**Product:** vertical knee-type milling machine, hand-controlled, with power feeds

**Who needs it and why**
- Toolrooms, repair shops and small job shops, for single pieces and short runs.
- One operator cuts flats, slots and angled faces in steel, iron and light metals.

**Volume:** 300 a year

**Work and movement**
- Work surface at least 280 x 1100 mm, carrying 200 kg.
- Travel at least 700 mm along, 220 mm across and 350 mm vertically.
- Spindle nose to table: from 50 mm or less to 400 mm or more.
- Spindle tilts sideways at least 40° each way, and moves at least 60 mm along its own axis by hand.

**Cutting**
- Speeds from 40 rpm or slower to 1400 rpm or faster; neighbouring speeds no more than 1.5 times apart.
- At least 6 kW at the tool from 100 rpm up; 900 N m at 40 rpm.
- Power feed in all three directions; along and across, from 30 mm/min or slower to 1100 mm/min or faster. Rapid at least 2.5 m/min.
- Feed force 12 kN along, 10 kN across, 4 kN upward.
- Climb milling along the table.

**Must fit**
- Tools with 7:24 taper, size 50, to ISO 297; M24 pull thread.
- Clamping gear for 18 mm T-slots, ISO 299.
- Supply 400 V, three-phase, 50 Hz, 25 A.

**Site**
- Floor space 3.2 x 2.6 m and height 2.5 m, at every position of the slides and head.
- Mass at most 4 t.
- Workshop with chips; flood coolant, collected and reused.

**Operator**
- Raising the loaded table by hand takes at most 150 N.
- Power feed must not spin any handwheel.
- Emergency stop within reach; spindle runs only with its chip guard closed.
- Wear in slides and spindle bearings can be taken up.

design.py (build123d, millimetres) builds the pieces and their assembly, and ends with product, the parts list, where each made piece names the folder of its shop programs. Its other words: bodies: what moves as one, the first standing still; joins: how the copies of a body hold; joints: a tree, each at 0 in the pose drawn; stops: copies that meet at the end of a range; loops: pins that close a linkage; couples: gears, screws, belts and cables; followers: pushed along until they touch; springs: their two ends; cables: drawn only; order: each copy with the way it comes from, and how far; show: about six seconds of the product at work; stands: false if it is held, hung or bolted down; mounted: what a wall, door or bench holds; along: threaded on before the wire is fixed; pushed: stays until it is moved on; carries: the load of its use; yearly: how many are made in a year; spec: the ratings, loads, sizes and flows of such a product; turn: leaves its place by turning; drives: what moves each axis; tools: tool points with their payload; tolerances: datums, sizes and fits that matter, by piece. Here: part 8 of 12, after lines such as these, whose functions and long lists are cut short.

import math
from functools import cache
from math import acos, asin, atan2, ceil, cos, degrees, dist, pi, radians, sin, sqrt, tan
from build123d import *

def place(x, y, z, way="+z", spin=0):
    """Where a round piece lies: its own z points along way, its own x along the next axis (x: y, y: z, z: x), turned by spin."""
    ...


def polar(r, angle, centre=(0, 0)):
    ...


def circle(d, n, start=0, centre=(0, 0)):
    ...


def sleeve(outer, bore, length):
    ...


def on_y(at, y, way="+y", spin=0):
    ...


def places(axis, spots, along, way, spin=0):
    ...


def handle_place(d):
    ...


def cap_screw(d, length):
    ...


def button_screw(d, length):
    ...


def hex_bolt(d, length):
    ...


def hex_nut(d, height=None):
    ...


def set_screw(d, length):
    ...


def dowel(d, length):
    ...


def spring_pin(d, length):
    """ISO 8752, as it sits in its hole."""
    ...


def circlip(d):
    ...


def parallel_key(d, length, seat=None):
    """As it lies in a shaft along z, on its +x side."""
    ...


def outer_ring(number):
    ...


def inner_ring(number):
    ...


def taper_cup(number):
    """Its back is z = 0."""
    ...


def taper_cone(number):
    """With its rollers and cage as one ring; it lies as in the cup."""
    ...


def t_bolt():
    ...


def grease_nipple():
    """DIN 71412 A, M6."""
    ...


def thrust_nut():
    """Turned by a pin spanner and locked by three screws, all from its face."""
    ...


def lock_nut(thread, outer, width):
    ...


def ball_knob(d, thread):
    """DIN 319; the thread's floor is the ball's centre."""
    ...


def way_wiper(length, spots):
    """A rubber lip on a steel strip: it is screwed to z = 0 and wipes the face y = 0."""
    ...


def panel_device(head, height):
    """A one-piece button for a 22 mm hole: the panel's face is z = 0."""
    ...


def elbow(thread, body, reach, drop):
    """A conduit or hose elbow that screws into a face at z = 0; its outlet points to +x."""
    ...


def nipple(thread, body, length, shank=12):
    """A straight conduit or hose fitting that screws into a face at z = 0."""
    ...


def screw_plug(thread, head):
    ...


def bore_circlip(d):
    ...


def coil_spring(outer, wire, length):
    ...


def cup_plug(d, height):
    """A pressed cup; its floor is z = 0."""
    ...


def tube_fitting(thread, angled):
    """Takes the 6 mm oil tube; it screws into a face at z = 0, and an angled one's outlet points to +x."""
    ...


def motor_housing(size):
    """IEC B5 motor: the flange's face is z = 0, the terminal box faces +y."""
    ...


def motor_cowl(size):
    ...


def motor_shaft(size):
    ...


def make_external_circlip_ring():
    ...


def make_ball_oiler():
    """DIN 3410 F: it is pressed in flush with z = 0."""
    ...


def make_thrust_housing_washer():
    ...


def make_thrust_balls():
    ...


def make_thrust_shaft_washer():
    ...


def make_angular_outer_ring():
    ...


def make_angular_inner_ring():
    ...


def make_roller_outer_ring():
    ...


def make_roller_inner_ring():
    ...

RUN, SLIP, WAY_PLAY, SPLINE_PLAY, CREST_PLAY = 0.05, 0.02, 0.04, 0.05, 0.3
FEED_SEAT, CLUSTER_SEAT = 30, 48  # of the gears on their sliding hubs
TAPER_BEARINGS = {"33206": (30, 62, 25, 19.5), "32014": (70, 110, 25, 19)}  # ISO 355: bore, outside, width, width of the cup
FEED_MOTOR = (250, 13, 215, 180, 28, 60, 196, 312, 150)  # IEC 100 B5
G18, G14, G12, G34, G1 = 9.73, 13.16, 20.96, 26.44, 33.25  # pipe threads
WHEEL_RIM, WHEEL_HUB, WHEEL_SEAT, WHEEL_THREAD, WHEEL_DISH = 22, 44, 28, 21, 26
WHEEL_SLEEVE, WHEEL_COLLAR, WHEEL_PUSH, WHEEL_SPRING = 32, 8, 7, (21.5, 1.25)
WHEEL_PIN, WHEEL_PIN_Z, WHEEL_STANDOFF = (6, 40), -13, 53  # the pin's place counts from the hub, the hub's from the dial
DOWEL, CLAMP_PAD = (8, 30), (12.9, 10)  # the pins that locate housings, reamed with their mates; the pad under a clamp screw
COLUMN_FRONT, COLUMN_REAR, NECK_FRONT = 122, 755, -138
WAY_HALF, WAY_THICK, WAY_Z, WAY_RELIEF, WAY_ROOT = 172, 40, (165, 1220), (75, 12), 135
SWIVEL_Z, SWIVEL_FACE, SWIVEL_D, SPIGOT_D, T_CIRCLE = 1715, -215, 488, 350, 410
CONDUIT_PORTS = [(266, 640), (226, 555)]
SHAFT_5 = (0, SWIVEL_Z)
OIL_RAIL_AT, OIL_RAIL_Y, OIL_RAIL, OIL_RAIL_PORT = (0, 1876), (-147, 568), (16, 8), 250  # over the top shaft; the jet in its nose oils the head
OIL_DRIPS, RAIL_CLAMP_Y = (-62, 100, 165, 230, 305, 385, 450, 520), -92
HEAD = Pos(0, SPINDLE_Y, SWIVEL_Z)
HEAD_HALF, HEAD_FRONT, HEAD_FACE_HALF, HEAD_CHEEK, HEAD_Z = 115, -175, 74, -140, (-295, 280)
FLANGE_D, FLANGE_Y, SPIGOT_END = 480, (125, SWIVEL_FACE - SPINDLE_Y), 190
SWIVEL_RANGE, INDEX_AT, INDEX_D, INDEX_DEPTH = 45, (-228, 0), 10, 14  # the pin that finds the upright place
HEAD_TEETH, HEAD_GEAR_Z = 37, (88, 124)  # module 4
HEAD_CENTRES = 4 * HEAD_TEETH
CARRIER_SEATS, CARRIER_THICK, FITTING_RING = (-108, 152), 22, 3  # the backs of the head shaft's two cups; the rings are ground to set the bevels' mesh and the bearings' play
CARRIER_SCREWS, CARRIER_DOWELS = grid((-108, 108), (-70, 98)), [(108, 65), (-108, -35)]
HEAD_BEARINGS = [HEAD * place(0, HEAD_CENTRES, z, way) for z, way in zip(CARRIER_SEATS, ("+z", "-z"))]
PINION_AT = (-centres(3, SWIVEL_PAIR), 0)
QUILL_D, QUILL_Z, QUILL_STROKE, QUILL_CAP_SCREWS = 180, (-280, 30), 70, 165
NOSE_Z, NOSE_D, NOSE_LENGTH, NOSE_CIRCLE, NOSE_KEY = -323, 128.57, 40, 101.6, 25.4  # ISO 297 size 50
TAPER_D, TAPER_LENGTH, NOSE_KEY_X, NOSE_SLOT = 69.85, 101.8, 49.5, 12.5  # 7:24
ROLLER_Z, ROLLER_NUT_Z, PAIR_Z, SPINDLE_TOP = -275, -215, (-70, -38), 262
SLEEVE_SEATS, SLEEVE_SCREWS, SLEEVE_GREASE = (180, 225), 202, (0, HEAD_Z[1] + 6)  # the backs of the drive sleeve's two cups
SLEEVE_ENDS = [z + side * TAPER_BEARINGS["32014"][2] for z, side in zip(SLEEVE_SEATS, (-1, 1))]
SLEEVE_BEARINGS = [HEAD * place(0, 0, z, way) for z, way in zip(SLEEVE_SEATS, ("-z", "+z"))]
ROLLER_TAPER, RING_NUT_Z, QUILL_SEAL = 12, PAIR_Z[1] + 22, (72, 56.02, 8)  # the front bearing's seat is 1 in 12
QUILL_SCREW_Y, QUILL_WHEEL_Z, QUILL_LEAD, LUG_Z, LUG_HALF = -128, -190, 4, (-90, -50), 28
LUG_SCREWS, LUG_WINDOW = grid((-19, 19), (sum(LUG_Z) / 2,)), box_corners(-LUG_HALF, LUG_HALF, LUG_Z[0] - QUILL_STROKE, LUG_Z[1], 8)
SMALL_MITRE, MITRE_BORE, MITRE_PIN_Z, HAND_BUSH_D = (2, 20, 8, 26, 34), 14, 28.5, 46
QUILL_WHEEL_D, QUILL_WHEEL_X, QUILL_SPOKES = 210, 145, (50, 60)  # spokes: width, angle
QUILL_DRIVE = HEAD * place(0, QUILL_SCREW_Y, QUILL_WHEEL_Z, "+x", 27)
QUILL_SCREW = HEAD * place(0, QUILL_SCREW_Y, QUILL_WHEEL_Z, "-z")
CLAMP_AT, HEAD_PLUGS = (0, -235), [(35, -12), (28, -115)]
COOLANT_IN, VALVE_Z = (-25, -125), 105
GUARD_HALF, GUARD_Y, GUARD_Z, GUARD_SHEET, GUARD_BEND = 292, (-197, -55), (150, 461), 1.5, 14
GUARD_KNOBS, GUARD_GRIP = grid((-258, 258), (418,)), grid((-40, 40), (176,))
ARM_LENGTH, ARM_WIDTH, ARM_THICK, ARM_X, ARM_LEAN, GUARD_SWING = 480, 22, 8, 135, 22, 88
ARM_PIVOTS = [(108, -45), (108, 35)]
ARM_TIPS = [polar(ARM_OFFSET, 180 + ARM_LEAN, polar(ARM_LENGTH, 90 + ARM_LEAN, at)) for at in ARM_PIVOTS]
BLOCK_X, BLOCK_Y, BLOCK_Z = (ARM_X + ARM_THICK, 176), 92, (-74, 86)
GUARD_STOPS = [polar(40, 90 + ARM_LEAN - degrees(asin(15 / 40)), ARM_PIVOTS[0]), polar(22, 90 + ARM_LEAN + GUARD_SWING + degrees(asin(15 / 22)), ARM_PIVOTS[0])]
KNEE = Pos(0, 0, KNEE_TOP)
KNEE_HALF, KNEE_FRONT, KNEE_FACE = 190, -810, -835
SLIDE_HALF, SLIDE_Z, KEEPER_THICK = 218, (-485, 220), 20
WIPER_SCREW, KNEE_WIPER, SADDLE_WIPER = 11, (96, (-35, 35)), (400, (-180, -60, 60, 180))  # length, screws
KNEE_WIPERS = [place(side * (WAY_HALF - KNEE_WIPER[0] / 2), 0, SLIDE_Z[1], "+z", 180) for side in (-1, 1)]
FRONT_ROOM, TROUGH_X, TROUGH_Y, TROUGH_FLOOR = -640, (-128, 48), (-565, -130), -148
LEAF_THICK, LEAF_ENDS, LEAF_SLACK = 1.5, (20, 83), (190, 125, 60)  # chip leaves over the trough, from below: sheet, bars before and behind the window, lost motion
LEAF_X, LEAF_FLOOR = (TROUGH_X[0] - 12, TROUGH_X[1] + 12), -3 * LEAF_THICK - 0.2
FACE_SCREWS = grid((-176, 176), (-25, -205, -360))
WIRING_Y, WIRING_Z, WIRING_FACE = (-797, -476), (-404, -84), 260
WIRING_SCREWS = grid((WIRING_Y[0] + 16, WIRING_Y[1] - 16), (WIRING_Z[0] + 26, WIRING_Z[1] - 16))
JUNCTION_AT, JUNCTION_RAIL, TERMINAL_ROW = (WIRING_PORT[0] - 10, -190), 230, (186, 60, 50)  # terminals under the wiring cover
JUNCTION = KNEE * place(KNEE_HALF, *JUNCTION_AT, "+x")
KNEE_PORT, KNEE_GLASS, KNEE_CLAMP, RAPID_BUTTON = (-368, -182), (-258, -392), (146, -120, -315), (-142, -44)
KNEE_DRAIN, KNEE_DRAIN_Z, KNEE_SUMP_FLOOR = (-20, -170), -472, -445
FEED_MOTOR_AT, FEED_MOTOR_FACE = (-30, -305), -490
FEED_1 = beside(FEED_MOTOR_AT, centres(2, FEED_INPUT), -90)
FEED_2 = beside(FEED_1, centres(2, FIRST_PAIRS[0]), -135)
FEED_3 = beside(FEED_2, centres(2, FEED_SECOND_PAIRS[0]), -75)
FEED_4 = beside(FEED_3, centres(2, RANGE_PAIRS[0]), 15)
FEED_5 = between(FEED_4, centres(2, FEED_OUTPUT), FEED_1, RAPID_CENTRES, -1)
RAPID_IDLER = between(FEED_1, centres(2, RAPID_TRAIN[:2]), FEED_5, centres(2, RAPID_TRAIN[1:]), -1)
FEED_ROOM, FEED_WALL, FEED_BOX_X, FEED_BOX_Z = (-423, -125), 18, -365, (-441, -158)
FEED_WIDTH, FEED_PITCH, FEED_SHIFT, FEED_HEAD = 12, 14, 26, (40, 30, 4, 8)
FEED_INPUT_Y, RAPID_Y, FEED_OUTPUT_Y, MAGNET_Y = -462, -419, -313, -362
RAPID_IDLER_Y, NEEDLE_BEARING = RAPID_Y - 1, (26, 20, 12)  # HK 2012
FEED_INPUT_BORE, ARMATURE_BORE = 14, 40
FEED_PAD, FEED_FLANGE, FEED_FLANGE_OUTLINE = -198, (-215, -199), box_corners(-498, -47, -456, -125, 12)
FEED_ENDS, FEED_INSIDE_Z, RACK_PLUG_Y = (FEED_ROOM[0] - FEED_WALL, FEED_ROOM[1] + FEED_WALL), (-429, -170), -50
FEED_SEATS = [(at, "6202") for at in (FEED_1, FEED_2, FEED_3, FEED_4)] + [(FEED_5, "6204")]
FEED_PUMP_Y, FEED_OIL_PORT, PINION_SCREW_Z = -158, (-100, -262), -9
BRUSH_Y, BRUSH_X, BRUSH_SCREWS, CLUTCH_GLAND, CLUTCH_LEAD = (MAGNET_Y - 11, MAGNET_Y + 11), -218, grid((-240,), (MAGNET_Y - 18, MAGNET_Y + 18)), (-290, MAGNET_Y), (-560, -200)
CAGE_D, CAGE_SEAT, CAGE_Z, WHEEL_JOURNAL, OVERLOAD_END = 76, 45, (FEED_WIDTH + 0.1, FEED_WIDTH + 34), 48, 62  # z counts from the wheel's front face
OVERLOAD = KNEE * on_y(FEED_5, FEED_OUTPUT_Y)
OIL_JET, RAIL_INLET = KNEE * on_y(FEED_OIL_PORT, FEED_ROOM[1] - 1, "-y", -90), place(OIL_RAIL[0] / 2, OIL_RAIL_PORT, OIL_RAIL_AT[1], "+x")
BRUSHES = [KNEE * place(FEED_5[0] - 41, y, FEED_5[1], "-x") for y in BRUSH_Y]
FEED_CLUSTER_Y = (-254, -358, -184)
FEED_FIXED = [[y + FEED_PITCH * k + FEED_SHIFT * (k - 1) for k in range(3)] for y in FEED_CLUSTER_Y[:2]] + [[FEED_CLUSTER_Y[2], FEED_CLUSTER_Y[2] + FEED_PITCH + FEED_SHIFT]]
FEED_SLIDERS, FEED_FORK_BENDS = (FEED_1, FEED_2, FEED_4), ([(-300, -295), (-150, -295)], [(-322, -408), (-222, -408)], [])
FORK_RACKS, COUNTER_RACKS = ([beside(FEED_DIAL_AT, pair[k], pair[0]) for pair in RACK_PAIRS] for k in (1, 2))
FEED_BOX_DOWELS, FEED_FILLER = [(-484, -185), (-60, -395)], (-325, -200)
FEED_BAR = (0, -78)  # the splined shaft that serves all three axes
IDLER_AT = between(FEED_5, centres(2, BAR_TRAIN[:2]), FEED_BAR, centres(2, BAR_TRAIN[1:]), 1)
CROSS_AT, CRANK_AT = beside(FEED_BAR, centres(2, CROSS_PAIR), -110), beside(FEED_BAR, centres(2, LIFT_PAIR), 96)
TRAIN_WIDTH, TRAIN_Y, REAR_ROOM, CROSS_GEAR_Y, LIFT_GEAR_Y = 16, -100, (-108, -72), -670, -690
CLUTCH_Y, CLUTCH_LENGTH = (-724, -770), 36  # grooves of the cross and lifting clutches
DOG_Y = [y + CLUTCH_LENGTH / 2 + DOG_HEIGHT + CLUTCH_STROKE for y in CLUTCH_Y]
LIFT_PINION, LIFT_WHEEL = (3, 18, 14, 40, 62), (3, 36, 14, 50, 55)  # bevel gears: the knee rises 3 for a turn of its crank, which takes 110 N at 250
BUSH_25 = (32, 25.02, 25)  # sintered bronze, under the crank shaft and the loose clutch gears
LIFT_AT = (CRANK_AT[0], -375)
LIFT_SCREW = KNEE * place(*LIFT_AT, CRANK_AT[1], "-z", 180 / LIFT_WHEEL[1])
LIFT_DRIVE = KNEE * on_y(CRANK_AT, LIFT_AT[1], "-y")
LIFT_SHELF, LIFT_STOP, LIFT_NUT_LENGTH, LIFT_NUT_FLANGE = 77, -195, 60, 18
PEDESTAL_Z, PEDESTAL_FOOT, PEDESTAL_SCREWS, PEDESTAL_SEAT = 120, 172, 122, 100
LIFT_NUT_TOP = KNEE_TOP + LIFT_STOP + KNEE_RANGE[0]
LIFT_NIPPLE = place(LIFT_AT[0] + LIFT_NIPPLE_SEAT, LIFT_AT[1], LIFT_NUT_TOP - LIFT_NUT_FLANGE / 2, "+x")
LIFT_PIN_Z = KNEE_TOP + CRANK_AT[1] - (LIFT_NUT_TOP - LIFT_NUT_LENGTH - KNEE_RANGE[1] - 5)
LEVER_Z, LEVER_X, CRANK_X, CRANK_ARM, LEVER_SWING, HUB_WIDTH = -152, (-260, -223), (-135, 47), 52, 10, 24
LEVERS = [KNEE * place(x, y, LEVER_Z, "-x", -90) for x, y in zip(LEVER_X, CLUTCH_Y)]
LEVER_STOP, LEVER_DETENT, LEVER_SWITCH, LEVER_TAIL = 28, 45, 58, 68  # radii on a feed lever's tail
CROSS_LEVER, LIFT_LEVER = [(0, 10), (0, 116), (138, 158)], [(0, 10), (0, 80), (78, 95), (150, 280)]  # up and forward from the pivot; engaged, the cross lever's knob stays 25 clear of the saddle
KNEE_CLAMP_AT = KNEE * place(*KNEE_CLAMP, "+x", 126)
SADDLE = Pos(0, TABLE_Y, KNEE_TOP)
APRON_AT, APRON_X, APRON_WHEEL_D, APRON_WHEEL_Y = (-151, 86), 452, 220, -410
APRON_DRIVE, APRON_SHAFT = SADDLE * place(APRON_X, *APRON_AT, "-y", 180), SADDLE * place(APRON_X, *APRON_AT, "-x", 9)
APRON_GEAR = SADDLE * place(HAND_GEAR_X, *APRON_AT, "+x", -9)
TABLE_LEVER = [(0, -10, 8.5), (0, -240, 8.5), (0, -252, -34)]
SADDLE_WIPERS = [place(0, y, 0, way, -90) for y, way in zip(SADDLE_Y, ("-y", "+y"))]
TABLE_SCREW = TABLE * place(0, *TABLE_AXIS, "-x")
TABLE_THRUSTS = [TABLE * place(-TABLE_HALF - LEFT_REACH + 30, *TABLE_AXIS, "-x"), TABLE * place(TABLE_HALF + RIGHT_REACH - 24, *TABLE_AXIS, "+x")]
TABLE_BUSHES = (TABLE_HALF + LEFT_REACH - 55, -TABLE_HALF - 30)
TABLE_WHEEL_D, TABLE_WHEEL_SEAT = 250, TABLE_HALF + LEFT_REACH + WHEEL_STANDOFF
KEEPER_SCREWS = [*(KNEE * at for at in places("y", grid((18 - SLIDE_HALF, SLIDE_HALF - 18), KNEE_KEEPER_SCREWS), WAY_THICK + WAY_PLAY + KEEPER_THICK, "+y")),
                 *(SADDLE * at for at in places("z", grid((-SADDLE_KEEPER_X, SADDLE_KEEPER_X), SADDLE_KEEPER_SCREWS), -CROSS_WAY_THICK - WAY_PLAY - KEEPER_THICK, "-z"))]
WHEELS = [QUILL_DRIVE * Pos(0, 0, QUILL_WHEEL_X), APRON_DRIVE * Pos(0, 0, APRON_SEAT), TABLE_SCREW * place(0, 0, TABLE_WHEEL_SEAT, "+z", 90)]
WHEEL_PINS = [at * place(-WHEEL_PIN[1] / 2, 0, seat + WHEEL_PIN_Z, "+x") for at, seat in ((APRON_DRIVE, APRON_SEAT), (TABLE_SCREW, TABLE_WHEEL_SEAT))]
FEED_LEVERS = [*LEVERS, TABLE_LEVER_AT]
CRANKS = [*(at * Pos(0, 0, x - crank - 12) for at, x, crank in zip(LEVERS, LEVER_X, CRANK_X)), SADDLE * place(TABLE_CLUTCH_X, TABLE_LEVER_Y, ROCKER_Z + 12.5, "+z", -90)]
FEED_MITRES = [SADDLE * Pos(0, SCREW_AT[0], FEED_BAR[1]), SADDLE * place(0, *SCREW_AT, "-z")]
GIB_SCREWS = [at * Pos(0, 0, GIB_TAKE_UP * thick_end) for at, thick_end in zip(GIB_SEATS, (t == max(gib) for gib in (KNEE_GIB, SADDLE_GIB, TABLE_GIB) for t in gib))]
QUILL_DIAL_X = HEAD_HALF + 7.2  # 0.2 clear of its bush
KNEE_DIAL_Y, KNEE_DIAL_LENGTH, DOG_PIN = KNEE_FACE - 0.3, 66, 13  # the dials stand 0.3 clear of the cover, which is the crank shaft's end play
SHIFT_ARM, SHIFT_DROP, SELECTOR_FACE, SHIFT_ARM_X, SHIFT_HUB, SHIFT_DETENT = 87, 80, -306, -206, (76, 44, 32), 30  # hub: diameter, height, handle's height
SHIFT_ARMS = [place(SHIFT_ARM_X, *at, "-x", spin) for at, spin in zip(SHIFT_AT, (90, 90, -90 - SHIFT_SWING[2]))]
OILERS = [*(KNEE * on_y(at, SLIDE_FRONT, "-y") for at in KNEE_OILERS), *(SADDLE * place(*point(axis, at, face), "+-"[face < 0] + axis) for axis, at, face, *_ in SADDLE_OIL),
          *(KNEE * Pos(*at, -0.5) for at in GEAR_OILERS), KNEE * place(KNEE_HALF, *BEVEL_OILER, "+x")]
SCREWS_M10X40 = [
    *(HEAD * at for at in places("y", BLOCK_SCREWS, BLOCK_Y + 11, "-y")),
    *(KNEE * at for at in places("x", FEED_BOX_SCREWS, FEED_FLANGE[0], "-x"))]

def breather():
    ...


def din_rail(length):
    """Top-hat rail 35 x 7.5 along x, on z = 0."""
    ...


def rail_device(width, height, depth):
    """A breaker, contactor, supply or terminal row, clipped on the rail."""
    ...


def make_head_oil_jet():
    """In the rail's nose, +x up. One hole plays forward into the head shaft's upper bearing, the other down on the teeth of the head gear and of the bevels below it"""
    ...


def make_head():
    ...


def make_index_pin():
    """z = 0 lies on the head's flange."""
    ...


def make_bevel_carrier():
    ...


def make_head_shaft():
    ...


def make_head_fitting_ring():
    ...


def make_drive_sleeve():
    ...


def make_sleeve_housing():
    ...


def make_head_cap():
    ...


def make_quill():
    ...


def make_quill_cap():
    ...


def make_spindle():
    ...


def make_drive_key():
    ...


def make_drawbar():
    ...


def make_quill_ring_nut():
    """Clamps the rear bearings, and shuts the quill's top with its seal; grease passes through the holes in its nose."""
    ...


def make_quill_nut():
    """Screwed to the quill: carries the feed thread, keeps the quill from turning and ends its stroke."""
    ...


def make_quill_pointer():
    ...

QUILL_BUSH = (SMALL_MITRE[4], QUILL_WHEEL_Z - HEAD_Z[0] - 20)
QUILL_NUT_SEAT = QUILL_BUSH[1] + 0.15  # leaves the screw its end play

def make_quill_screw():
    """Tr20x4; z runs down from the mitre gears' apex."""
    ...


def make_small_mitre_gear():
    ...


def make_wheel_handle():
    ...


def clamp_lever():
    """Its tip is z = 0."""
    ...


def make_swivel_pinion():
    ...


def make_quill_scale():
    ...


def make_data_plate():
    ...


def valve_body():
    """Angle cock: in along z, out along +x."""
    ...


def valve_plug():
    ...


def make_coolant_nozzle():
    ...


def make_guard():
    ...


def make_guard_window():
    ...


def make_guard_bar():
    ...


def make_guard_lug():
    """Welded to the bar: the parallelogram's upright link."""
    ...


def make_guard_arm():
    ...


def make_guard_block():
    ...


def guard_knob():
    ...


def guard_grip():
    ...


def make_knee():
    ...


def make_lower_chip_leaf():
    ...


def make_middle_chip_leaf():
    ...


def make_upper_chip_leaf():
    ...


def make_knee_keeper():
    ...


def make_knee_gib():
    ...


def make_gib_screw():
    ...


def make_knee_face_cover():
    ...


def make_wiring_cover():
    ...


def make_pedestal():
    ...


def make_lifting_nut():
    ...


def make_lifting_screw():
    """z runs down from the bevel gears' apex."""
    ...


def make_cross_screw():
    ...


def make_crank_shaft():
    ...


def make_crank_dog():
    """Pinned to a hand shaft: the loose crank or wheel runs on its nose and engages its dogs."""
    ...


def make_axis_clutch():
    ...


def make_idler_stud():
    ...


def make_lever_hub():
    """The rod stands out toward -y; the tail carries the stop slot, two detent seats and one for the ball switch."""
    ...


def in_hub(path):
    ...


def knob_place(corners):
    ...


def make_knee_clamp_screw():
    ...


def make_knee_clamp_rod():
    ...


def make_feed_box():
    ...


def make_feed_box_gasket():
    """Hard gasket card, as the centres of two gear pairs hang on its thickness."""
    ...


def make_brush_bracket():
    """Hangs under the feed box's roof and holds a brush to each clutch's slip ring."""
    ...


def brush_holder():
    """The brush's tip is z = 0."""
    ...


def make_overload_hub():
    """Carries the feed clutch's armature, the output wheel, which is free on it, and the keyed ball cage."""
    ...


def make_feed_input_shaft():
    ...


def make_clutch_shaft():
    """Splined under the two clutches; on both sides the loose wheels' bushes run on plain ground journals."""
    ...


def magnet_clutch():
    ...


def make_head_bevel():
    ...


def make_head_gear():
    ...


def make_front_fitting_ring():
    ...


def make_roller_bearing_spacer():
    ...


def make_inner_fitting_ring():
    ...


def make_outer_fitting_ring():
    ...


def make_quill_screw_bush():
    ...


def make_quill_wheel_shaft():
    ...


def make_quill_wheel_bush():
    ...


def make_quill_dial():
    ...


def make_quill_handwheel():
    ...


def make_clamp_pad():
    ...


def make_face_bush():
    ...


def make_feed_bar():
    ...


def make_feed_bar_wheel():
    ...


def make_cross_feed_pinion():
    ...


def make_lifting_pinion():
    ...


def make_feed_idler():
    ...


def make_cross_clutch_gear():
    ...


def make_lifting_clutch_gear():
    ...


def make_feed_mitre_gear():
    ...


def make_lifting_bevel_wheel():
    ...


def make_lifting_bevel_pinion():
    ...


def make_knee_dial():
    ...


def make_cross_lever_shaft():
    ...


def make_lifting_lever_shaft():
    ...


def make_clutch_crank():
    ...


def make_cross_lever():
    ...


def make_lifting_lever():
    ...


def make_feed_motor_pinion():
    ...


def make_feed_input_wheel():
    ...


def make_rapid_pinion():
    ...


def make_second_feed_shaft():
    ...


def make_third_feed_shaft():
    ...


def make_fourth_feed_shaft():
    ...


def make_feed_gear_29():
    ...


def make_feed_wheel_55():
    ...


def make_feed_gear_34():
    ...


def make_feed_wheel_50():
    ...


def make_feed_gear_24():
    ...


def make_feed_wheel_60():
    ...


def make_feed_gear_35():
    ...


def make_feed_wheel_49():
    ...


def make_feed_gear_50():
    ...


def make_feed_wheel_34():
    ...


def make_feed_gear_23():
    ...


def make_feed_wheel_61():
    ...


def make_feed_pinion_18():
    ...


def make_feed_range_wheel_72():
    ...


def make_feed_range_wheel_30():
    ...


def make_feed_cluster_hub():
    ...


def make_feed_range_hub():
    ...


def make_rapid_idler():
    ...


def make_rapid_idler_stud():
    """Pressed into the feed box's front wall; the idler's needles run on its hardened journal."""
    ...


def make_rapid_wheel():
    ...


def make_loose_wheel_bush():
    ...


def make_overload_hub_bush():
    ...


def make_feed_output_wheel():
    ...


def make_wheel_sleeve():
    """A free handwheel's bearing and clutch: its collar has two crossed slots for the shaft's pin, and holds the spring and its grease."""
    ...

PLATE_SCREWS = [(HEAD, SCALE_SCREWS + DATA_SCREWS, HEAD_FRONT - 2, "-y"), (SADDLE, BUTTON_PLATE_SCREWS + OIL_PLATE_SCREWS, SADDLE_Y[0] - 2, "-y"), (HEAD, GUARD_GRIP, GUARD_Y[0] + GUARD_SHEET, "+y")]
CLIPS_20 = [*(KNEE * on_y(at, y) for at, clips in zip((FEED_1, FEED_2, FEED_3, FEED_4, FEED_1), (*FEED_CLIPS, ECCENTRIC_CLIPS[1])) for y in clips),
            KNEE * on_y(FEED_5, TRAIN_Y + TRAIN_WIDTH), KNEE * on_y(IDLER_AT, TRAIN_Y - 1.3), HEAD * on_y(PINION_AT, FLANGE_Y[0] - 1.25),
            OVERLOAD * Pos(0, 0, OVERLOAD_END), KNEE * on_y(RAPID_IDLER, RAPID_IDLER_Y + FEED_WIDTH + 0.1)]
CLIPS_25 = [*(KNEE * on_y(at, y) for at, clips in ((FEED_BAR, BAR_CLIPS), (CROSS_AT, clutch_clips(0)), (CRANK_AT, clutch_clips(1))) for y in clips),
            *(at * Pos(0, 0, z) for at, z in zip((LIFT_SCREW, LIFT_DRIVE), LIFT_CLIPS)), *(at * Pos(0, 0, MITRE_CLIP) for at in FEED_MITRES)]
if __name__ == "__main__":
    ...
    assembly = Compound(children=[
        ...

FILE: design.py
        on_y(OIL_RAIL_AT, OIL_RAIL_Y[0], "-y") * make_head_oil_jet(),  # Head oil jet-1
        Pos(0, RAIL_CLAMP_Y, OIL_RAIL_AT[1] + OIL_RAIL[0] / 2 + 10) * set_screw(10, 10),  # Set screw M10x10-3
        RAIL_INLET * tube_fitting(6, False),  # Oil rail fitting-1
        HEAD * make_head(),  # Head-1
        *[at * t_bolt() for at in [on_y(polar(T_CIRCLE / 2, 45 + 90 * k, SHAFT_5), SWIVEL_FACE + 18, "+y", 135 - 90 * k) for k in range(4)]],  # Swivel bolt
        *[HEAD * at * sleeve(30, 17, 3) for at in places("y", circle(T_CIRCLE, 4, 45), FLANGE_Y[0], "-y")],  # Swivel washer
        *[HEAD * at * hex_nut(16) for at in places("y", circle(T_CIRCLE, 4, 45), FLANGE_Y[0] - 3, "-y")],  # Swivel nut
        HEAD * place(T_CIRCLE / 2, FLANGE_Y[0] - 2, 18, "-y") * make_ball_oiler(),  # Ball oiler
        HEAD * on_y(PINION_AT, 0) * make_swivel_pinion(),  # Swivel pinion-1
        HEAD * make_bevel_carrier(),  # Bevel carrier-1
        *[HEAD * at * cap_screw(12, 40) for at in places("y", CARRIER_SCREWS, SPIGOT_END + CARRIER_THICK, "+y")],  # Cap screw M12x40
        *[HEAD * at * dowel(12, 45) for at in places("y", CARRIER_DOWELS, SPIGOT_END + CARRIER_THICK, "-y")],  # Dowel 12x45
        HEAD * Pos(0, HEAD_CENTRES, 0) * make_head_shaft(),  # Head shaft-1
        HEAD * Pos(0, HEAD_CENTRES, 0) * make_head_bevel(),  # Head bevel-1
        HEAD * Pos(0, HEAD_CENTRES, HEAD_GEAR_Z[0]) * make_head_gear(),  # Head gear-1
        HEAD_BEARINGS[0] * taper_cup("33206"),  # Bearing 33206 outer ring-1
        HEAD_BEARINGS[0] * taper_cone("33206"),  # Bearing 33206 inner ring-1
        HEAD_BEARINGS[1] * taper_cup("33206"),  # Bearing 33206 outer ring-2
        HEAD_BEARINGS[1] * taper_cone("33206"),  # Bearing 33206 inner ring-2
        *[HEAD * place(0, HEAD_CENTRES, z, way) * bore_circlip(62) for z, way in ((CARRIER_SEATS[0], "-z"), (CARRIER_SEATS[1], "+z"))],  # Carrier circlip
        *[at * Pos(0, 0, TAPER_BEARINGS["33206"][2]) * piece for piece in [make_head_fitting_ring()] for at in HEAD_BEARINGS],  # Head fitting ring
        HEAD * on_y(INDEX_AT, FLANGE_Y[0], "-y") * make_index_pin(),  # Index pin-1
        HEAD * make_sleeve_housing(),  # Sleeve housing-1
        HEAD * place(-111, *SLEEVE_GREASE, "-x") * grease_nipple(),  # Grease nipple-1
        HEAD * make_drive_sleeve(),  # Drive sleeve-1
        SLEEVE_BEARINGS[0] * taper_cup("32014"),  # Bearing 32014 outer ring-1
        SLEEVE_BEARINGS[0] * taper_cone("32014"),  # Bearing 32014 inner ring-1
        SLEEVE_BEARINGS[1] * taper_cup("32014"),  # Bearing 32014 outer ring-2
        SLEEVE_BEARINGS[1] * taper_cone("32014"),  # Bearing 32014 inner ring-2
        HEAD * Pos(0, 0, SLEEVE_ENDS[1]) * lock_nut(70, 82, 18),  # Sleeve nut-1
        HEAD * Pos(0, 0, HEAD_Z[1] + 12) * make_head_cap(),  # Head cap-1
        *[HEAD * at * cap_screw(8, 35) for at in places("z", circle(SLEEVE_SCREWS, 4, 45), HEAD_Z[1] + 20, "+z")],  # Head cap screw
        HEAD * make_quill(),  # Quill-1
        HEAD * Pos(0, 0, QUILL_Z[0]) * make_quill_cap(),  # Quill cap-1
        HEAD * Pos(0, 0, RING_NUT_Z) * make_quill_ring_nut(),  # Quill ring nut-1
        HEAD * Pos(0, 0, QUILL_Z[1] - QUILL_SEAL[2]) * sleeve(*QUILL_SEAL),  # Quill seal-1
        HEAD * make_spindle(),  # Spindle-1
        *[at * piece for piece in [make_drive_key()] for at in [HEAD * Pos(x, 0, NOSE_Z) for x in (-NOSE_KEY_X, NOSE_KEY_X)]],  # Drive key
        HEAD * make_drawbar(),  # Drawbar-1
        HEAD * Pos(0, 0, NOSE_Z + NOSE_LENGTH) * make_front_fitting_ring(),  # Front fitting ring-1
        HEAD * Pos(0, 0, ROLLER_Z) * make_roller_outer_ring(),  # Bearing NN3020 outer ring-1
        HEAD * Pos(0, 0, ROLLER_Z) * make_roller_inner_ring(),  # Bearing NN3020 inner ring-1
        HEAD * Pos(0, 0, ROLLER_Z + 37) * make_roller_bearing_spacer(),  # Roller bearing spacer-1
        HEAD * Pos(0, 0, ROLLER_NUT_Z) * lock_nut(100, 130, 22),  # Roller bearing nut-1
        HEAD * place(0, 0, PAIR_Z[0] + 22, "-z") * make_angular_outer_ring(),  # Bearing 7016 outer ring-1
        HEAD * place(0, 0, PAIR_Z[0] + 22, "-z") * make_angular_inner_ring(),  # Bearing 7016 inner ring-1
        HEAD * Pos(0, 0, PAIR_Z[1]) * make_angular_outer_ring(),  # Bearing 7016 outer ring-2
        HEAD * Pos(0, 0, PAIR_Z[1]) * make_angular_inner_ring(),  # Bearing 7016 inner ring-2
        HEAD * Pos(0, 0, PAIR_Z[0] + 22) * make_inner_fitting_ring(),  # Inner fitting ring-1
        HEAD * Pos(0, 0, PAIR_Z[0] + 22) * make_outer_fitting_ring(),  # Outer fitting ring-1
        HEAD * Pos(0, 0, RING_NUT_Z) * thrust_nut(),  # Thrust nut-1
        HEAD * make_quill_nut(),  # Quill nut-1
        *[HEAD * at * cap_screw(8, 70) for at in places("y", LUG_SCREWS, -54 - QUILL_D / 2, "-y")],  # Quill nut screw
        HEAD * place(0, HEAD_FRONT, sum(LUG_Z) / 2, "-y", 90) * make_quill_pointer(),  # Quill pointer-1
        QUILL_SCREW * make_quill_screw(),  # Quill screw-1
        QUILL_SCREW * Pos(0, 0, QUILL_BUSH[0]) * make_quill_screw_bush(),  # Quill screw bush-1
        QUILL_SCREW * Pos(0, 0, QUILL_NUT_SEAT) * hex_nut(12, 14.9),  # Lock nut M12-1
        *[at * piece for piece in [make_small_mitre_gear()] for at in [QUILL_SCREW, QUILL_DRIVE, APRON_DRIVE, APRON_SHAFT]],  # Small mitre gear
        *[at * spring_pin(4, 26) for at in [*(at * place(-13, 0, MITRE_PIN_Z, "+x") for at in (QUILL_SCREW, QUILL_DRIVE, APRON_DRIVE, APRON_SHAFT)), APRON_GEAR * place(-13, 0, -6, "+x")]],  # Gear pin
        QUILL_DRIVE * make_quill_wheel_shaft(),  # Quill wheel shaft-1
        QUILL_DRIVE * make_quill_wheel_bush(),  # Quill wheel bush-1
        QUILL_DRIVE * Pos(0, 0, QUILL_DIAL_X) * make_quill_dial(),  # Quill dial-1
        WHEELS[0] * make_quill_handwheel(),  # Quill handwheel-1
        WHEELS[0] * Pos(0, 0, WHEEL_SEAT / 2) * parallel_key(18, 20),  # Key 6x20-1
        *[at * piece for piece in [make_wheel_sleeve()] for at in WHEELS[1:]],  # Wheel sleeve
        *[at * dowel(*WHEEL_PIN) for at in WHEEL_PINS],  # Dowel 6x40
        *[at * Pos(0, 0, -WHEEL_COLLAR) * coil_spring(*WHEEL_SPRING, 2 * WHEEL_COLLAR) for at in WHEELS[1:]],  # Wheel spring
        *[at * sleeve(28, 13, 4) for at in [at * Pos(0, 0, WHEEL_SEAT) for at in WHEELS]],  # Wheel washer
        *[at * hex_nut(12, 14.9) for at in [at * Pos(0, 0, WHEEL_SEAT + 4) for at in WHEELS]],  # Lock nut M12
        *[at * piece for piece in [make_wheel_handle()] for at in [at * handle_place(d) for at, d in zip(WHEELS, (QUILL_WHEEL_D, APRON_WHEEL_D, TABLE_WHEEL_D))]],  # Wheel handle
        HEAD * place(-QUILL_D / 2, *CLAMP_AT, "-x") * make_clamp_pad(),  # Clamp pad-1
        HEAD * place(-QUILL_D / 2 - 10, *CLAMP_AT, "-x", 30) * clamp_lever(),  # Clamp lever-1
        *[HEAD * at * screw_plug(G34, 46) for at in places("x", HEAD_PLUGS, HEAD_HALF, "+x")],  # Head plug
        HEAD * Pos(0, HEAD_FRONT, 0) * make_quill_scale(),  # Quill scale-1
        HEAD * Pos(0, HEAD_FRONT, 0) * make_data_plate(),  # Data plate-1
        *[on * at * button_screw(5, 10) for on, *row in PLATE_SCREWS for at in places("y", *row)],  # Plate screw
        HEAD * Pos(*COOLANT_IN, HEAD_Z[1]) * nipple(G14, 16, 30),  # Coolant nipple-1
        HEAD * place(-HEAD_HALF, COOLANT_IN[1], VALVE_Z, "-x", 90) * valve_body(),  # Coolant valve body-1
        HEAD * place(-HEAD_HALF, COOLANT_IN[1], VALVE_Z, "-x", 90) * valve_plug(),  # Coolant valve plug-1
        HEAD * make_coolant_nozzle(),  # Coolant nozzle-1
        HEAD * make_guard_block(),  # Guard block-1
        *[at * cap_screw(10, 40) for at in SCREWS_M10X40],  # Cap screw M10x40
        *[HEAD * at * dowel(*DOWEL) for at in places("x", GUARD_STOPS, ARM_X, "+x")],  # Dowel 8x30
        *[HEAD * at * piece for piece in [make_guard_arm()] for at in places("x", ARM_PIVOTS, ARM_X, "+x", 90 + ARM_LEAN)],  # Guard arm
        *[HEAD * at * hex_bolt(10, 55) for at in places("x", ARM_PIVOTS, BLOCK_X[1], "+x")],  # Arm pivot bolt
        *[HEAD * at * hex_bolt(10, 30) for at in places("x", ARM_TIPS, BLOCK_X[0] + 6, "+x")],  # Arm tip bolt
        *[HEAD * at * sleeve(20, 10.2, 1.2) for at in places("x", ARM_PIVOTS + ARM_TIPS, ARM_X, "-x")],  # Arm disc spring
        *[HEAD * at * hex_nut(10, 11.9) for at in places("x", ARM_PIVOTS + ARM_TIPS, ARM_X - 1.2, "-x")],  # Arm nut
        HEAD * Pos(BLOCK_X[0], 0, 0) * make_guard_lug(),  # Guard lug-1
        HEAD * Pos(0, GUARD_Y[0] + GUARD_SHEET, 0) * make_guard_bar(),  # Guard bar-1
        HEAD * make_guard(),  # Guard-1
        HEAD * Pos(0, GUARD_Y[0] + GUARD_SHEET, 0) * make_guard_window(),  # Guard window-1
        *[HEAD * at * guard_knob() for at in places("y", GUARD_KNOBS, GUARD_Y[0], "-y")],  # Guard knob
        HEAD * place(0, GUARD_Y[0], GUARD_GRIP[0][1], "-y", 90) * guard_grip(),  # Guard grip-1
        Pos(*LIFT_AT, PEDESTAL_Z) * make_pedestal(),  # Pedestal-1
        *[at * cap_screw(12, 120) for at in places("z", circle(PEDESTAL_SCREWS, 4, 45, LIFT_AT), PEDESTAL_Z + PEDESTAL_SEAT, "+z")],  # Pedestal screw
        Pos(*LIFT_AT, LIFT_NUT_TOP) * make_lifting_nut(),  # Lifting nut-1
        LIFT_SCREW * make_lifting_screw(),  # Lifting screw-1
        LIFT_SCREW * place(-27.5, 0, LIFT_PIN_Z, "+x") * dowel(10, 55),  # Dowel 10x55
        LIFT_SCREW * Pos(0, 0, LIFT_SHELF) * make_thrust_housing_washer(),  # Bearing 51206 housing washer-1
        LIFT_SCREW * Pos(0, 0, LIFT_SHELF) * make_thrust_shaft_washer(),  # Bearing 51206 shaft washer-1
        LIFT_SCREW * Pos(0, 0, LIFT_SHELF) * make_thrust_balls(),  # Bearing 51206 balls-1
        KNEE * make_knee(),  # Knee-1
        KNEE * Pos(0, 0, LEAF_FLOOR) * make_lower_chip_leaf(),  # Lower chip leaf-1
        KNEE * Pos(0, 0, LEAF_FLOOR + LEAF_THICK) * make_middle_chip_leaf(),  # Middle chip leaf-1
        KNEE * Pos(0, 0, LEAF_FLOOR + 2 * LEAF_THICK) * make_upper_chip_leaf(),  # Upper chip leaf-1
        *[at * piece for piece in [make_ball_oiler()] for at in OILERS],  # Ball oiler
        *[at * piece for piece in [make_knee_keeper()] for at in [KNEE * place(side * (SLIDE_HALF - 18), WAY_THICK + WAY_PLAY, sum(SLIDE_Z) / 2, "+y", 90 - 90 * side) for side in (-1, 1)]],  # Knee keeper
        *[at * hex_bolt(12, 40) for at in KEEPER_SCREWS],  # Keeper screw
        KNEE * Pos(-WAY_HALF, 0, 0) * make_knee_gib(),  # Knee gib-1
        *[KNEE * at * way_wiper(*KNEE_WIPER) for at in KNEE_WIPERS],  # Knee wiper
        *[SADDLE * at * way_wiper(*SADDLE_WIPER) for at in SADDLE_WIPERS],  # Saddle wiper
        *[at * button_screw(5, 10) for at in [on * at * Pos(x, WIPER_SCREW, 4) for on, wipers, size in ((KNEE, KNEE_WIPERS, KNEE_WIPER), (SADDLE, SADDLE_WIPERS, SADDLE_WIPER)) for at in wipers for x in size[1]]],  # Plate screw
        *[at * piece for piece in [make_gib_screw()] for at in GIB_SCREWS],  # Gib screw
        KNEE * make_knee_face_cover(),  # Knee face cover-1
        *[KNEE * at * cap_screw(10, 25) for at in places("y", FACE_SCREWS, KNEE_FRONT - 10, "-y")],  # Cap screw M10x25
        KNEE * on_y(RAPID_BUTTON, KNEE_FACE, "-y") * panel_device(44, 30),  # Rapid button-1
        JUNCTION * din_rail(JUNCTION_RAIL),  # Junction rail-1
        JUNCTION * rail_device(*TERMINAL_ROW),  # Terminal row-3
        KNEE * Pos(KNEE_HALF, 0, 0) * make_wiring_cover(),  # Wiring cover-1
        *[KNEE * at * cap_screw(6, 70) for at in places("x", WIRING_SCREWS, WIRING_FACE - 12, "+x")],  # Wiring cover screw
        KNEE * place(KNEE_HALF, *KNEE_GLASS, "+x") * screw_plug(G34, 56),  # Oil glass-2
        *[at * elbow(25, 38, 28, 55) for at in [*(on_y(at, COLUMN_FRONT, "-y", 180) for at in CONDUIT_PORTS), KNEE * place(KNEE_HALF, *KNEE_PORT, "+x", -90)]],  # Conduit elbow
        KNEE_CLAMP_AT * make_knee_clamp_screw(),  # Knee clamp screw-1
        KNEE * place(*KNEE_CLAMP, "+y") * make_knee_clamp_rod(),  # Knee clamp rod-1
        *[at * sleeve(38, 30.04, 20) for at in [LIFT_SCREW * Pos(0, 0, LIFT_WHEEL[4] + 1), KNEE * on_y(CROSS_AT, FRONT_ROOM + 28), *(TABLE_SCREW * Pos(0, 0, z) for z in TABLE_BUSHES)]],  # Screw bush
        *[at * sleeve(*BUSH_25) for at in [KNEE * on_y(CRANK_AT, y) for y in (FRONT_ROOM, LIFT_AT[1] - LIFT_PINION[4] - 25)]],  # Bush 25
        *[at * piece for piece in [make_face_bush()] for at in [KNEE * on_y(at, KNEE_FACE) for at in (CROSS_AT, CRANK_AT)]],  # Face bush
        *[at * sleeve(28, 20.04, 20) for at in [KNEE * on_y(FEED_BAR, y) for y in (REAR_ROOM[1], KNEE_FRONT - 20)]],  # Feed bar bush
        KNEE * on_y(FEED_BAR, 0) * make_feed_bar(),  # Feed bar-1
        KNEE * on_y(FEED_BAR, TRAIN_Y) * make_feed_bar_wheel(),  # Feed bar wheel-1
        KNEE * on_y(FEED_BAR, CROSS_GEAR_Y) * make_cross_feed_pinion(),  # Cross feed pinion-1
        KNEE * on_y(FEED_BAR, LIFT_GEAR_Y) * make_lifting_pinion(),  # Lifting pinion-1
        *[at * circlip(25) for at in CLIPS_25],  # Circlip 25
        KNEE * on_y(IDLER_AT, TRAIN_Y) * make_feed_idler(),  # Feed idler-1
        KNEE * on_y(IDLER_AT, 0) * make_idler_stud(),  # Idler stud-1
        KNEE * on_y(CROSS_AT, 0) * make_cross_screw(),  # Cross screw-1
        KNEE * on_y(CROSS_AT, TROUGH_Y[0] - 16) * make_thrust_housing_washer(),  # Bearing 51206 housing washer-2
        KNEE * on_y(CROSS_AT, TROUGH_Y[0] - 16) * make_thrust_shaft_washer(),  # Bearing 51206 shaft washer-2
        KNEE * on_y(CROSS_AT, TROUGH_Y[0] - 16) * make_thrust_balls(),  # Bearing 51206 balls-2
        KNEE * on_y(CROSS_AT, FRONT_ROOM + 16, "-y") * make_thrust_housing_washer(),  # Bearing 51206 housing washer-3
        KNEE * on_y(CROSS_AT, FRONT_ROOM + 16, "-y") * make_thrust_shaft_washer(),  # Bearing 51206 shaft washer-3
        KNEE * on_y(CROSS_AT, FRONT_ROOM + 16, "-y") * make_thrust_balls(),  # Bearing 51206 balls-3
        *[at * lock_nut(30, 45, 12) for at in [KNEE * on_y(CROSS_AT, FRONT_ROOM, "-y"), *(at * Pos(0, 0, 16) for at in TABLE_THRUSTS)]],  # Screw lock nut
        KNEE * on_y(CROSS_AT, DOG_Y[0]) * make_cross_clutch_gear(),  # Cross clutch gear-1
        KNEE * on_y(CRANK_AT, 0) * make_crank_shaft(),  # Crank shaft-1
        KNEE * on_y(CRANK_AT, DOG_Y[1]) * make_lifting_clutch_gear(),  # Lifting clutch gear-1
        *[at * piece for piece in [make_axis_clutch()] for at in [KNEE * on_y(at, y) for at, y in zip((CROSS_AT, CRANK_AT), CLUTCH_Y)]],  # Axis clutch
        *[at * piece for piece in [make_feed_mitre_gear()] for at in FEED_MITRES],  # Feed mitre gear
        LIFT_SCREW * make_lifting_bevel_wheel(),  # Lifting bevel wheel-1
        LIFT_DRIVE * make_lifting_bevel_pinion(),  # Lifting bevel pinion-1
        *[KNEE * at * sleeve(*BUSH_25) for at in (on_y(CROSS_AT, DOG_Y[0]), on_y(CRANK_AT, DOG_Y[1]), on_y(CRANK_AT, FRONT_ROOM - 0.1, "-y"))],  # Bush 25
        LIFT_NIPPLE * grease_nipple(),  # Grease nipple-2
        KNEE * Pos(*FEED_FILLER, FEED_BOX_Z[1]) * breather(),  # Oil filler-2
        KNEE * place(*KNEE_DRAIN, KNEE_DRAIN_Z, "-z") * screw_plug(G34, 32),  # Drain plug-2
        *[at * piece for piece in [make_knee_dial()] for at in [KNEE * on_y(at, KNEE_DIAL_Y, "-y") for at in (CROSS_AT, CRANK_AT)]],  # Knee dial
        *[at * piece for piece in [make_crank_dog()] for at in [KNEE * on_y(at, KNEE_DIAL_Y - KNEE_DIAL_LENGTH, "-y") for at in (CROSS_AT, CRANK_AT)]],  # Crank dog
        *[at * dowel(6, 50) for at in [KNEE * Pos(x, KNEE_DIAL_Y - KNEE_DIAL_LENGTH - DOG_PIN, z - 25) for x, z in (CROSS_AT, CRANK_AT)]],  # Dowel 6x50
        LEVERS[0] * make_cross_lever_shaft(),  # Cross lever shaft-1
        LEVERS[1] * make_lifting_lever_shaft(),  # Lifting lever shaft-1
        *[at * piece for piece in [make_lever_hub()] for at in FEED_LEVERS],  # Lever hub
        *[at * dowel(5, 30) for at in [at * place(0, -15, HUB_WIDTH / 2 + 7, "+y") for at in FEED_LEVERS]],  # Dowel 5x30
        *[at * dowel(6, 16) for at in [at * Pos(-LEVER_STOP, 0, -10) for at in FEED_LEVERS]],  # Lever stop pin
        *[at * piece for piece in [make_clutch_crank()] for at in CRANKS],  # Clutch crank
        *[at * dowel(12, 22) for at in [at * Pos(arm, 0, -10) for arm, cranks in ((CRANK_ARM, CRANKS), (SHIFT_ARM, SHIFT_ARMS)) for at in cranks]],  # Crank pin
        *[at * dowel(5, 30) for at in [at * place(0, -15, 6, "+y") for at in CRANKS + SHIFT_ARMS]],  # Dowel 5x30
        LEVERS[0] * make_cross_lever(),  # Cross lever-1
        LEVERS[1] * make_lifting_lever(),  # Lifting lever-1
        *[at * ball_knob(40, 12) for at in [at * knob_place(path) for at, path in zip(FEED_LEVERS, (in_hub(CROSS_LEVER), in_hub(LIFT_LEVER), TABLE_LEVER))]],  # Lever knob
        KNEE * on_y(FEED_MOTOR_AT, FEED_MOTOR_FACE) * motor_housing(FEED_MOTOR),  # Feed motor housing-1
        KNEE * on_y(FEED_MOTOR_AT, FEED_MOTOR_FACE) * motor_cowl(FEED_MOTOR),  # Feed motor cowl-1
        KNEE * on_y(FEED_MOTOR_AT, FEED_MOTOR_FACE) * motor_shaft(FEED_MOTOR),  # Feed motor shaft-1
        *[KNEE * at * hex_bolt(12, 30) for at in places("y", circle(FEED_MOTOR[2], 4, 45, FEED_MOTOR_AT), FEED_MOTOR_FACE - FEED_MOTOR[1], "-y")],  # Motor screw
        KNEE * on_y(FEED_MOTOR_AT, FEED_INPUT_Y) * make_feed_motor_pinion(),  # Feed motor pinion-1
        KNEE * on_y(FEED_MOTOR_AT, FEED_INPUT_Y) * place(-FEED_MOTOR[4] / 2 - 5.99, 0, PINION_SCREW_Z, "-x") * set_screw(6, 6),  # Set screw M6x6
        KNEE * make_feed_box(),  # Feed box-1
        KNEE * place(FEED_FLANGE[1], 0, 0, "+x") * make_feed_box_gasket(),  # Feed box gasket-1
        *[at * bore_circlip(35) for at in [KNEE * on_y(at, y, way) * Pos(0, 0, 11) for at, _ in FEED_SEATS[:4] for y, way in zip(FEED_ROOM, ("-y", "+y"))]],  # Feed bearing circlip
        *[at * bore_circlip(47) for at in [KNEE * on_y(FEED_5, y, way) * Pos(0, 0, 14) for y, way in zip(FEED_ROOM, ("-y", "+y"))]],  # Clutch bearing circlip
        *[KNEE * at * cup_plug(35, 7) for at in places("y", (FEED_3, FEED_4), FEED_ENDS[1] + 3, "-y")],  # Cup plug 35
        *[KNEE * at * screw_plug(14, 19) for at in places("y", FORK_RACKS, RACK_PLUG_Y, "+y")],  # Screw plug
        KNEE * make_brush_bracket(),  # Brush bracket-1
        *[KNEE * at * cap_screw(6, 20) for at in places("z", BRUSH_SCREWS, FEED_BOX_Z[1], "+z")],  # Cap screw M6x20
        *[at * brush_holder() for at in BRUSHES],  # Clutch brush
        KNEE * Pos(*CLUTCH_GLAND, FEED_BOX_Z[1]) * nipple(12, 15, 20),  # Lead gland
        KNEE * on_y(FEED_1, 0) * make_feed_input_shaft(),  # Feed input shaft-1
        KNEE * on_y(FEED_1, FEED_INPUT_Y) * make_feed_input_wheel(),  # Feed input wheel-1
        KNEE * on_y(FEED_1, FEED_INPUT_Y + 11) * parallel_key(FEED_INPUT_BORE, 20),  # Key 5x20-1
        KNEE * on_y(FEED_1, RAPID_Y) * make_rapid_pinion(),  # Rapid pinion-1
        KNEE * on_y(FEED_2, 0) * make_second_feed_shaft(),  # Second feed shaft-1
        KNEE * on_y(FEED_3, 0) * make_third_feed_shaft(),  # Third feed shaft-1
        KNEE * on_y(FEED_4, 0) * make_fourth_feed_shaft(),  # Fourth feed shaft-1
        KNEE * on_y(FEED_4, FEED_OUTPUT_Y) * make_feed_pinion_18(),  # Feed pinion 18-1
        KNEE * on_y(FEED_1, FEED_CLUSTER_Y[0]) * make_feed_gear_29(),  # Feed gear 29-1
        KNEE * on_y(FEED_2, FEED_FIXED[0][0]) * make_feed_wheel_55(),  # Feed wheel 55-1
        KNEE * on_y(FEED_1, FEED_CLUSTER_Y[0] + FEED_PITCH) * make_feed_gear_34(),  # Feed gear 34-1
        KNEE * on_y(FEED_2, FEED_FIXED[0][1]) * make_feed_wheel_50(),  # Feed wheel 50-1
        KNEE * on_y(FEED_1, FEED_CLUSTER_Y[0] + 2 * FEED_PITCH) * make_feed_gear_24(),  # Feed gear 24-1
        KNEE * on_y(FEED_2, FEED_FIXED[0][2]) * make_feed_wheel_60(),  # Feed wheel 60-1
        KNEE * on_y(FEED_2, FEED_CLUSTER_Y[1]) * make_feed_gear_35(),  # Feed gear 35-1

        KNEE * on_y(FEED_3, FEED_FIXED[1][0]) * make_feed_wheel_49(),  # Feed wheel 49-1
        KNEE * on_y(FEED_2, FEED_CLUSTER_Y[1] + FEED_PITCH) * make_feed_gear_50(),  # Feed gear 50-1
        KNEE * on_y(FEED_3, FEED_FIXED[1][1]) * make_feed_wheel_34(),  # Feed wheel 34-1
        KNEE * on_y(FEED_2, FEED_CLUSTER_Y[1] + 2 * FEED_PITCH) * make_feed_gear_23(),  # Feed gear 23-1
        KNEE * on_y(FEED_3, FEED_FIXED[1][2]) * make_feed_wheel_61(),  # Feed wheel 61-1
        KNEE * on_y(FEED_3, FEED_FIXED[2][0]) * make_feed_pinion_18(),  # Feed pinion 18-2
        KNEE * on_y(FEED_4, FEED_CLUSTER_Y[2]) * make_feed_range_wheel_72(),  # Feed range wheel 72-1
        KNEE * on_y(FEED_3, FEED_FIXED[2][1]) * make_feed_wheel_60(),  # Feed wheel 60-2
        KNEE * on_y(FEED_4, FEED_CLUSTER_Y[2] + FEED_PITCH) * make_feed_range_wheel_30(),  # Feed range wheel 30-1
        KNEE * on_y(FEED_1, FEED_ROOM[0] - 11) * outer_ring("6202"),  # Bearing 6202 outer ring-1
        KNEE * on_y(FEED_1, FEED_ROOM[0] - 11) * inner_ring("6202"),  # Bearing 6202 inner ring-1
        KNEE * on_y(FEED_1, FEED_ROOM[1]) * outer_ring("6202"),  # Bearing 6202 outer ring-2
        KNEE * on_y(FEED_1, FEED_ROOM[1]) * inner_ring("6202"),  # Bearing 6202 inner ring-2
        KNEE * on_y(FEED_2, FEED_ROOM[0] - 11) * outer_ring("6202"),  # Bearing 6202 outer ring-3
        KNEE * on_y(FEED_2, FEED_ROOM[0] - 11) * inner_ring("6202"),  # Bearing 6202 inner ring-3
        KNEE * on_y(FEED_2, FEED_ROOM[1]) * outer_ring("6202"),  # Bearing 6202 outer ring-4
        KNEE * on_y(FEED_2, FEED_ROOM[1]) * inner_ring("6202"),  # Bearing 6202 inner ring-4
        KNEE * on_y(FEED_3, FEED_ROOM[0] - 11) * outer_ring("6202"),  # Bearing 6202 outer ring-5
        KNEE * on_y(FEED_3, FEED_ROOM[0] - 11) * inner_ring("6202"),  # Bearing 6202 inner ring-5
        KNEE * on_y(FEED_3, FEED_ROOM[1]) * outer_ring("6202"),  # Bearing 6202 outer ring-6
        KNEE * on_y(FEED_3, FEED_ROOM[1]) * inner_ring("6202"),  # Bearing 6202 inner ring-6
        KNEE * on_y(FEED_4, FEED_ROOM[0] - 11) * outer_ring("6202"),  # Bearing 6202 outer ring-7
        KNEE * on_y(FEED_4, FEED_ROOM[0] - 11) * inner_ring("6202"),  # Bearing 6202 inner ring-7
        KNEE * on_y(FEED_4, FEED_ROOM[1]) * outer_ring("6202"),  # Bearing 6202 outer ring-8
        KNEE * on_y(FEED_4, FEED_ROOM[1]) * inner_ring("6202"),  # Bearing 6202 inner ring-8
        KNEE * on_y(FEED_5, FEED_ROOM[0] - 14) * outer_ring("6204"),  # Bearing 6204 outer ring-1
        KNEE * on_y(FEED_5, FEED_ROOM[0] - 14) * inner_ring("6204"),  # Bearing 6204 inner ring-1
        KNEE * on_y(FEED_5, FEED_ROOM[1]) * outer_ring("6204"),  # Bearing 6204 outer ring-2
        KNEE * on_y(FEED_5, FEED_ROOM[1]) * inner_ring("6204"),  # Bearing 6204 inner ring-2
        *[at * piece for piece in [make_feed_cluster_hub()] for at in [KNEE * on_y(FEED_SLIDERS[k], FEED_CLUSTER_Y[k]) for k in (0, 1)]],  # Feed cluster hub
        KNEE * on_y(FEED_4, FEED_CLUSTER_Y[2]) * make_feed_range_hub(),  # Feed range hub-1
        *[at * parallel_key(17, 3 * FEED_PITCH - 4, FEED_SEAT) for at in [KNEE * on_y(FEED_SLIDERS[k], FEED_CLUSTER_Y[k] + 1.5 * FEED_PITCH) for k in (0, 1)]],  # Feed cluster key
        KNEE * on_y(FEED_4, FEED_CLUSTER_Y[2] + FEED_PITCH) * parallel_key(17, 20, FEED_SEAT),  # Key 5x20-2
        *[at * circlip(30) for at in [KNEE * on_y(at, y + n * FEED_PITCH) for at, y, n in zip(FEED_SLIDERS, FEED_CLUSTER_Y, (3, 3, 2))]],  # Feed cluster circlip
        *[at * piece for piece in [make_external_circlip_ring()] for at in CLIPS_20],  # Circlip 20
        KNEE * on_y(FEED_5, 0) * make_clutch_shaft(),  # Clutch shaft-1
        *[at * magnet_clutch() for at in [KNEE * on_y(FEED_5, MAGNET_Y, way) for way in ("-y", "+y")]],  # Magnetic clutch
        *[at * sleeve(76, ARMATURE_BORE, 9.8) for at in [KNEE * on_y(FEED_5, MAGNET_Y - 35.2, "-y"), KNEE * on_y(FEED_5, MAGNET_Y + 35)]],  # Clutch armature
        KNEE * on_y(FEED_5, RAPID_Y) * make_rapid_wheel(),  # Rapid wheel-1
        KNEE * on_y(FEED_5, RAPID_Y - 3.5) * make_loose_wheel_bush(),  # Loose wheel bush-1
        *[OVERLOAD * Pos(0, 0, z) * piece for piece in [make_overload_hub_bush()] for z in (-13.9, OVERLOAD_END - 25.1)],  # Overload hub bush
        KNEE * on_y(RAPID_IDLER, RAPID_IDLER_Y) * make_rapid_idler(),  # Rapid idler-1
        KNEE * on_y(RAPID_IDLER, RAPID_IDLER_Y) * sleeve(*NEEDLE_BEARING),  # Needle bearing-1
        KNEE * on_y(RAPID_IDLER, 0) * make_rapid_idler_stud(),  # Rapid idler stud-1
        OVERLOAD * make_feed_output_wheel(),  # Feed output wheel-1
        OVERLOAD * make_overload_hub(),  # Overload hub-1
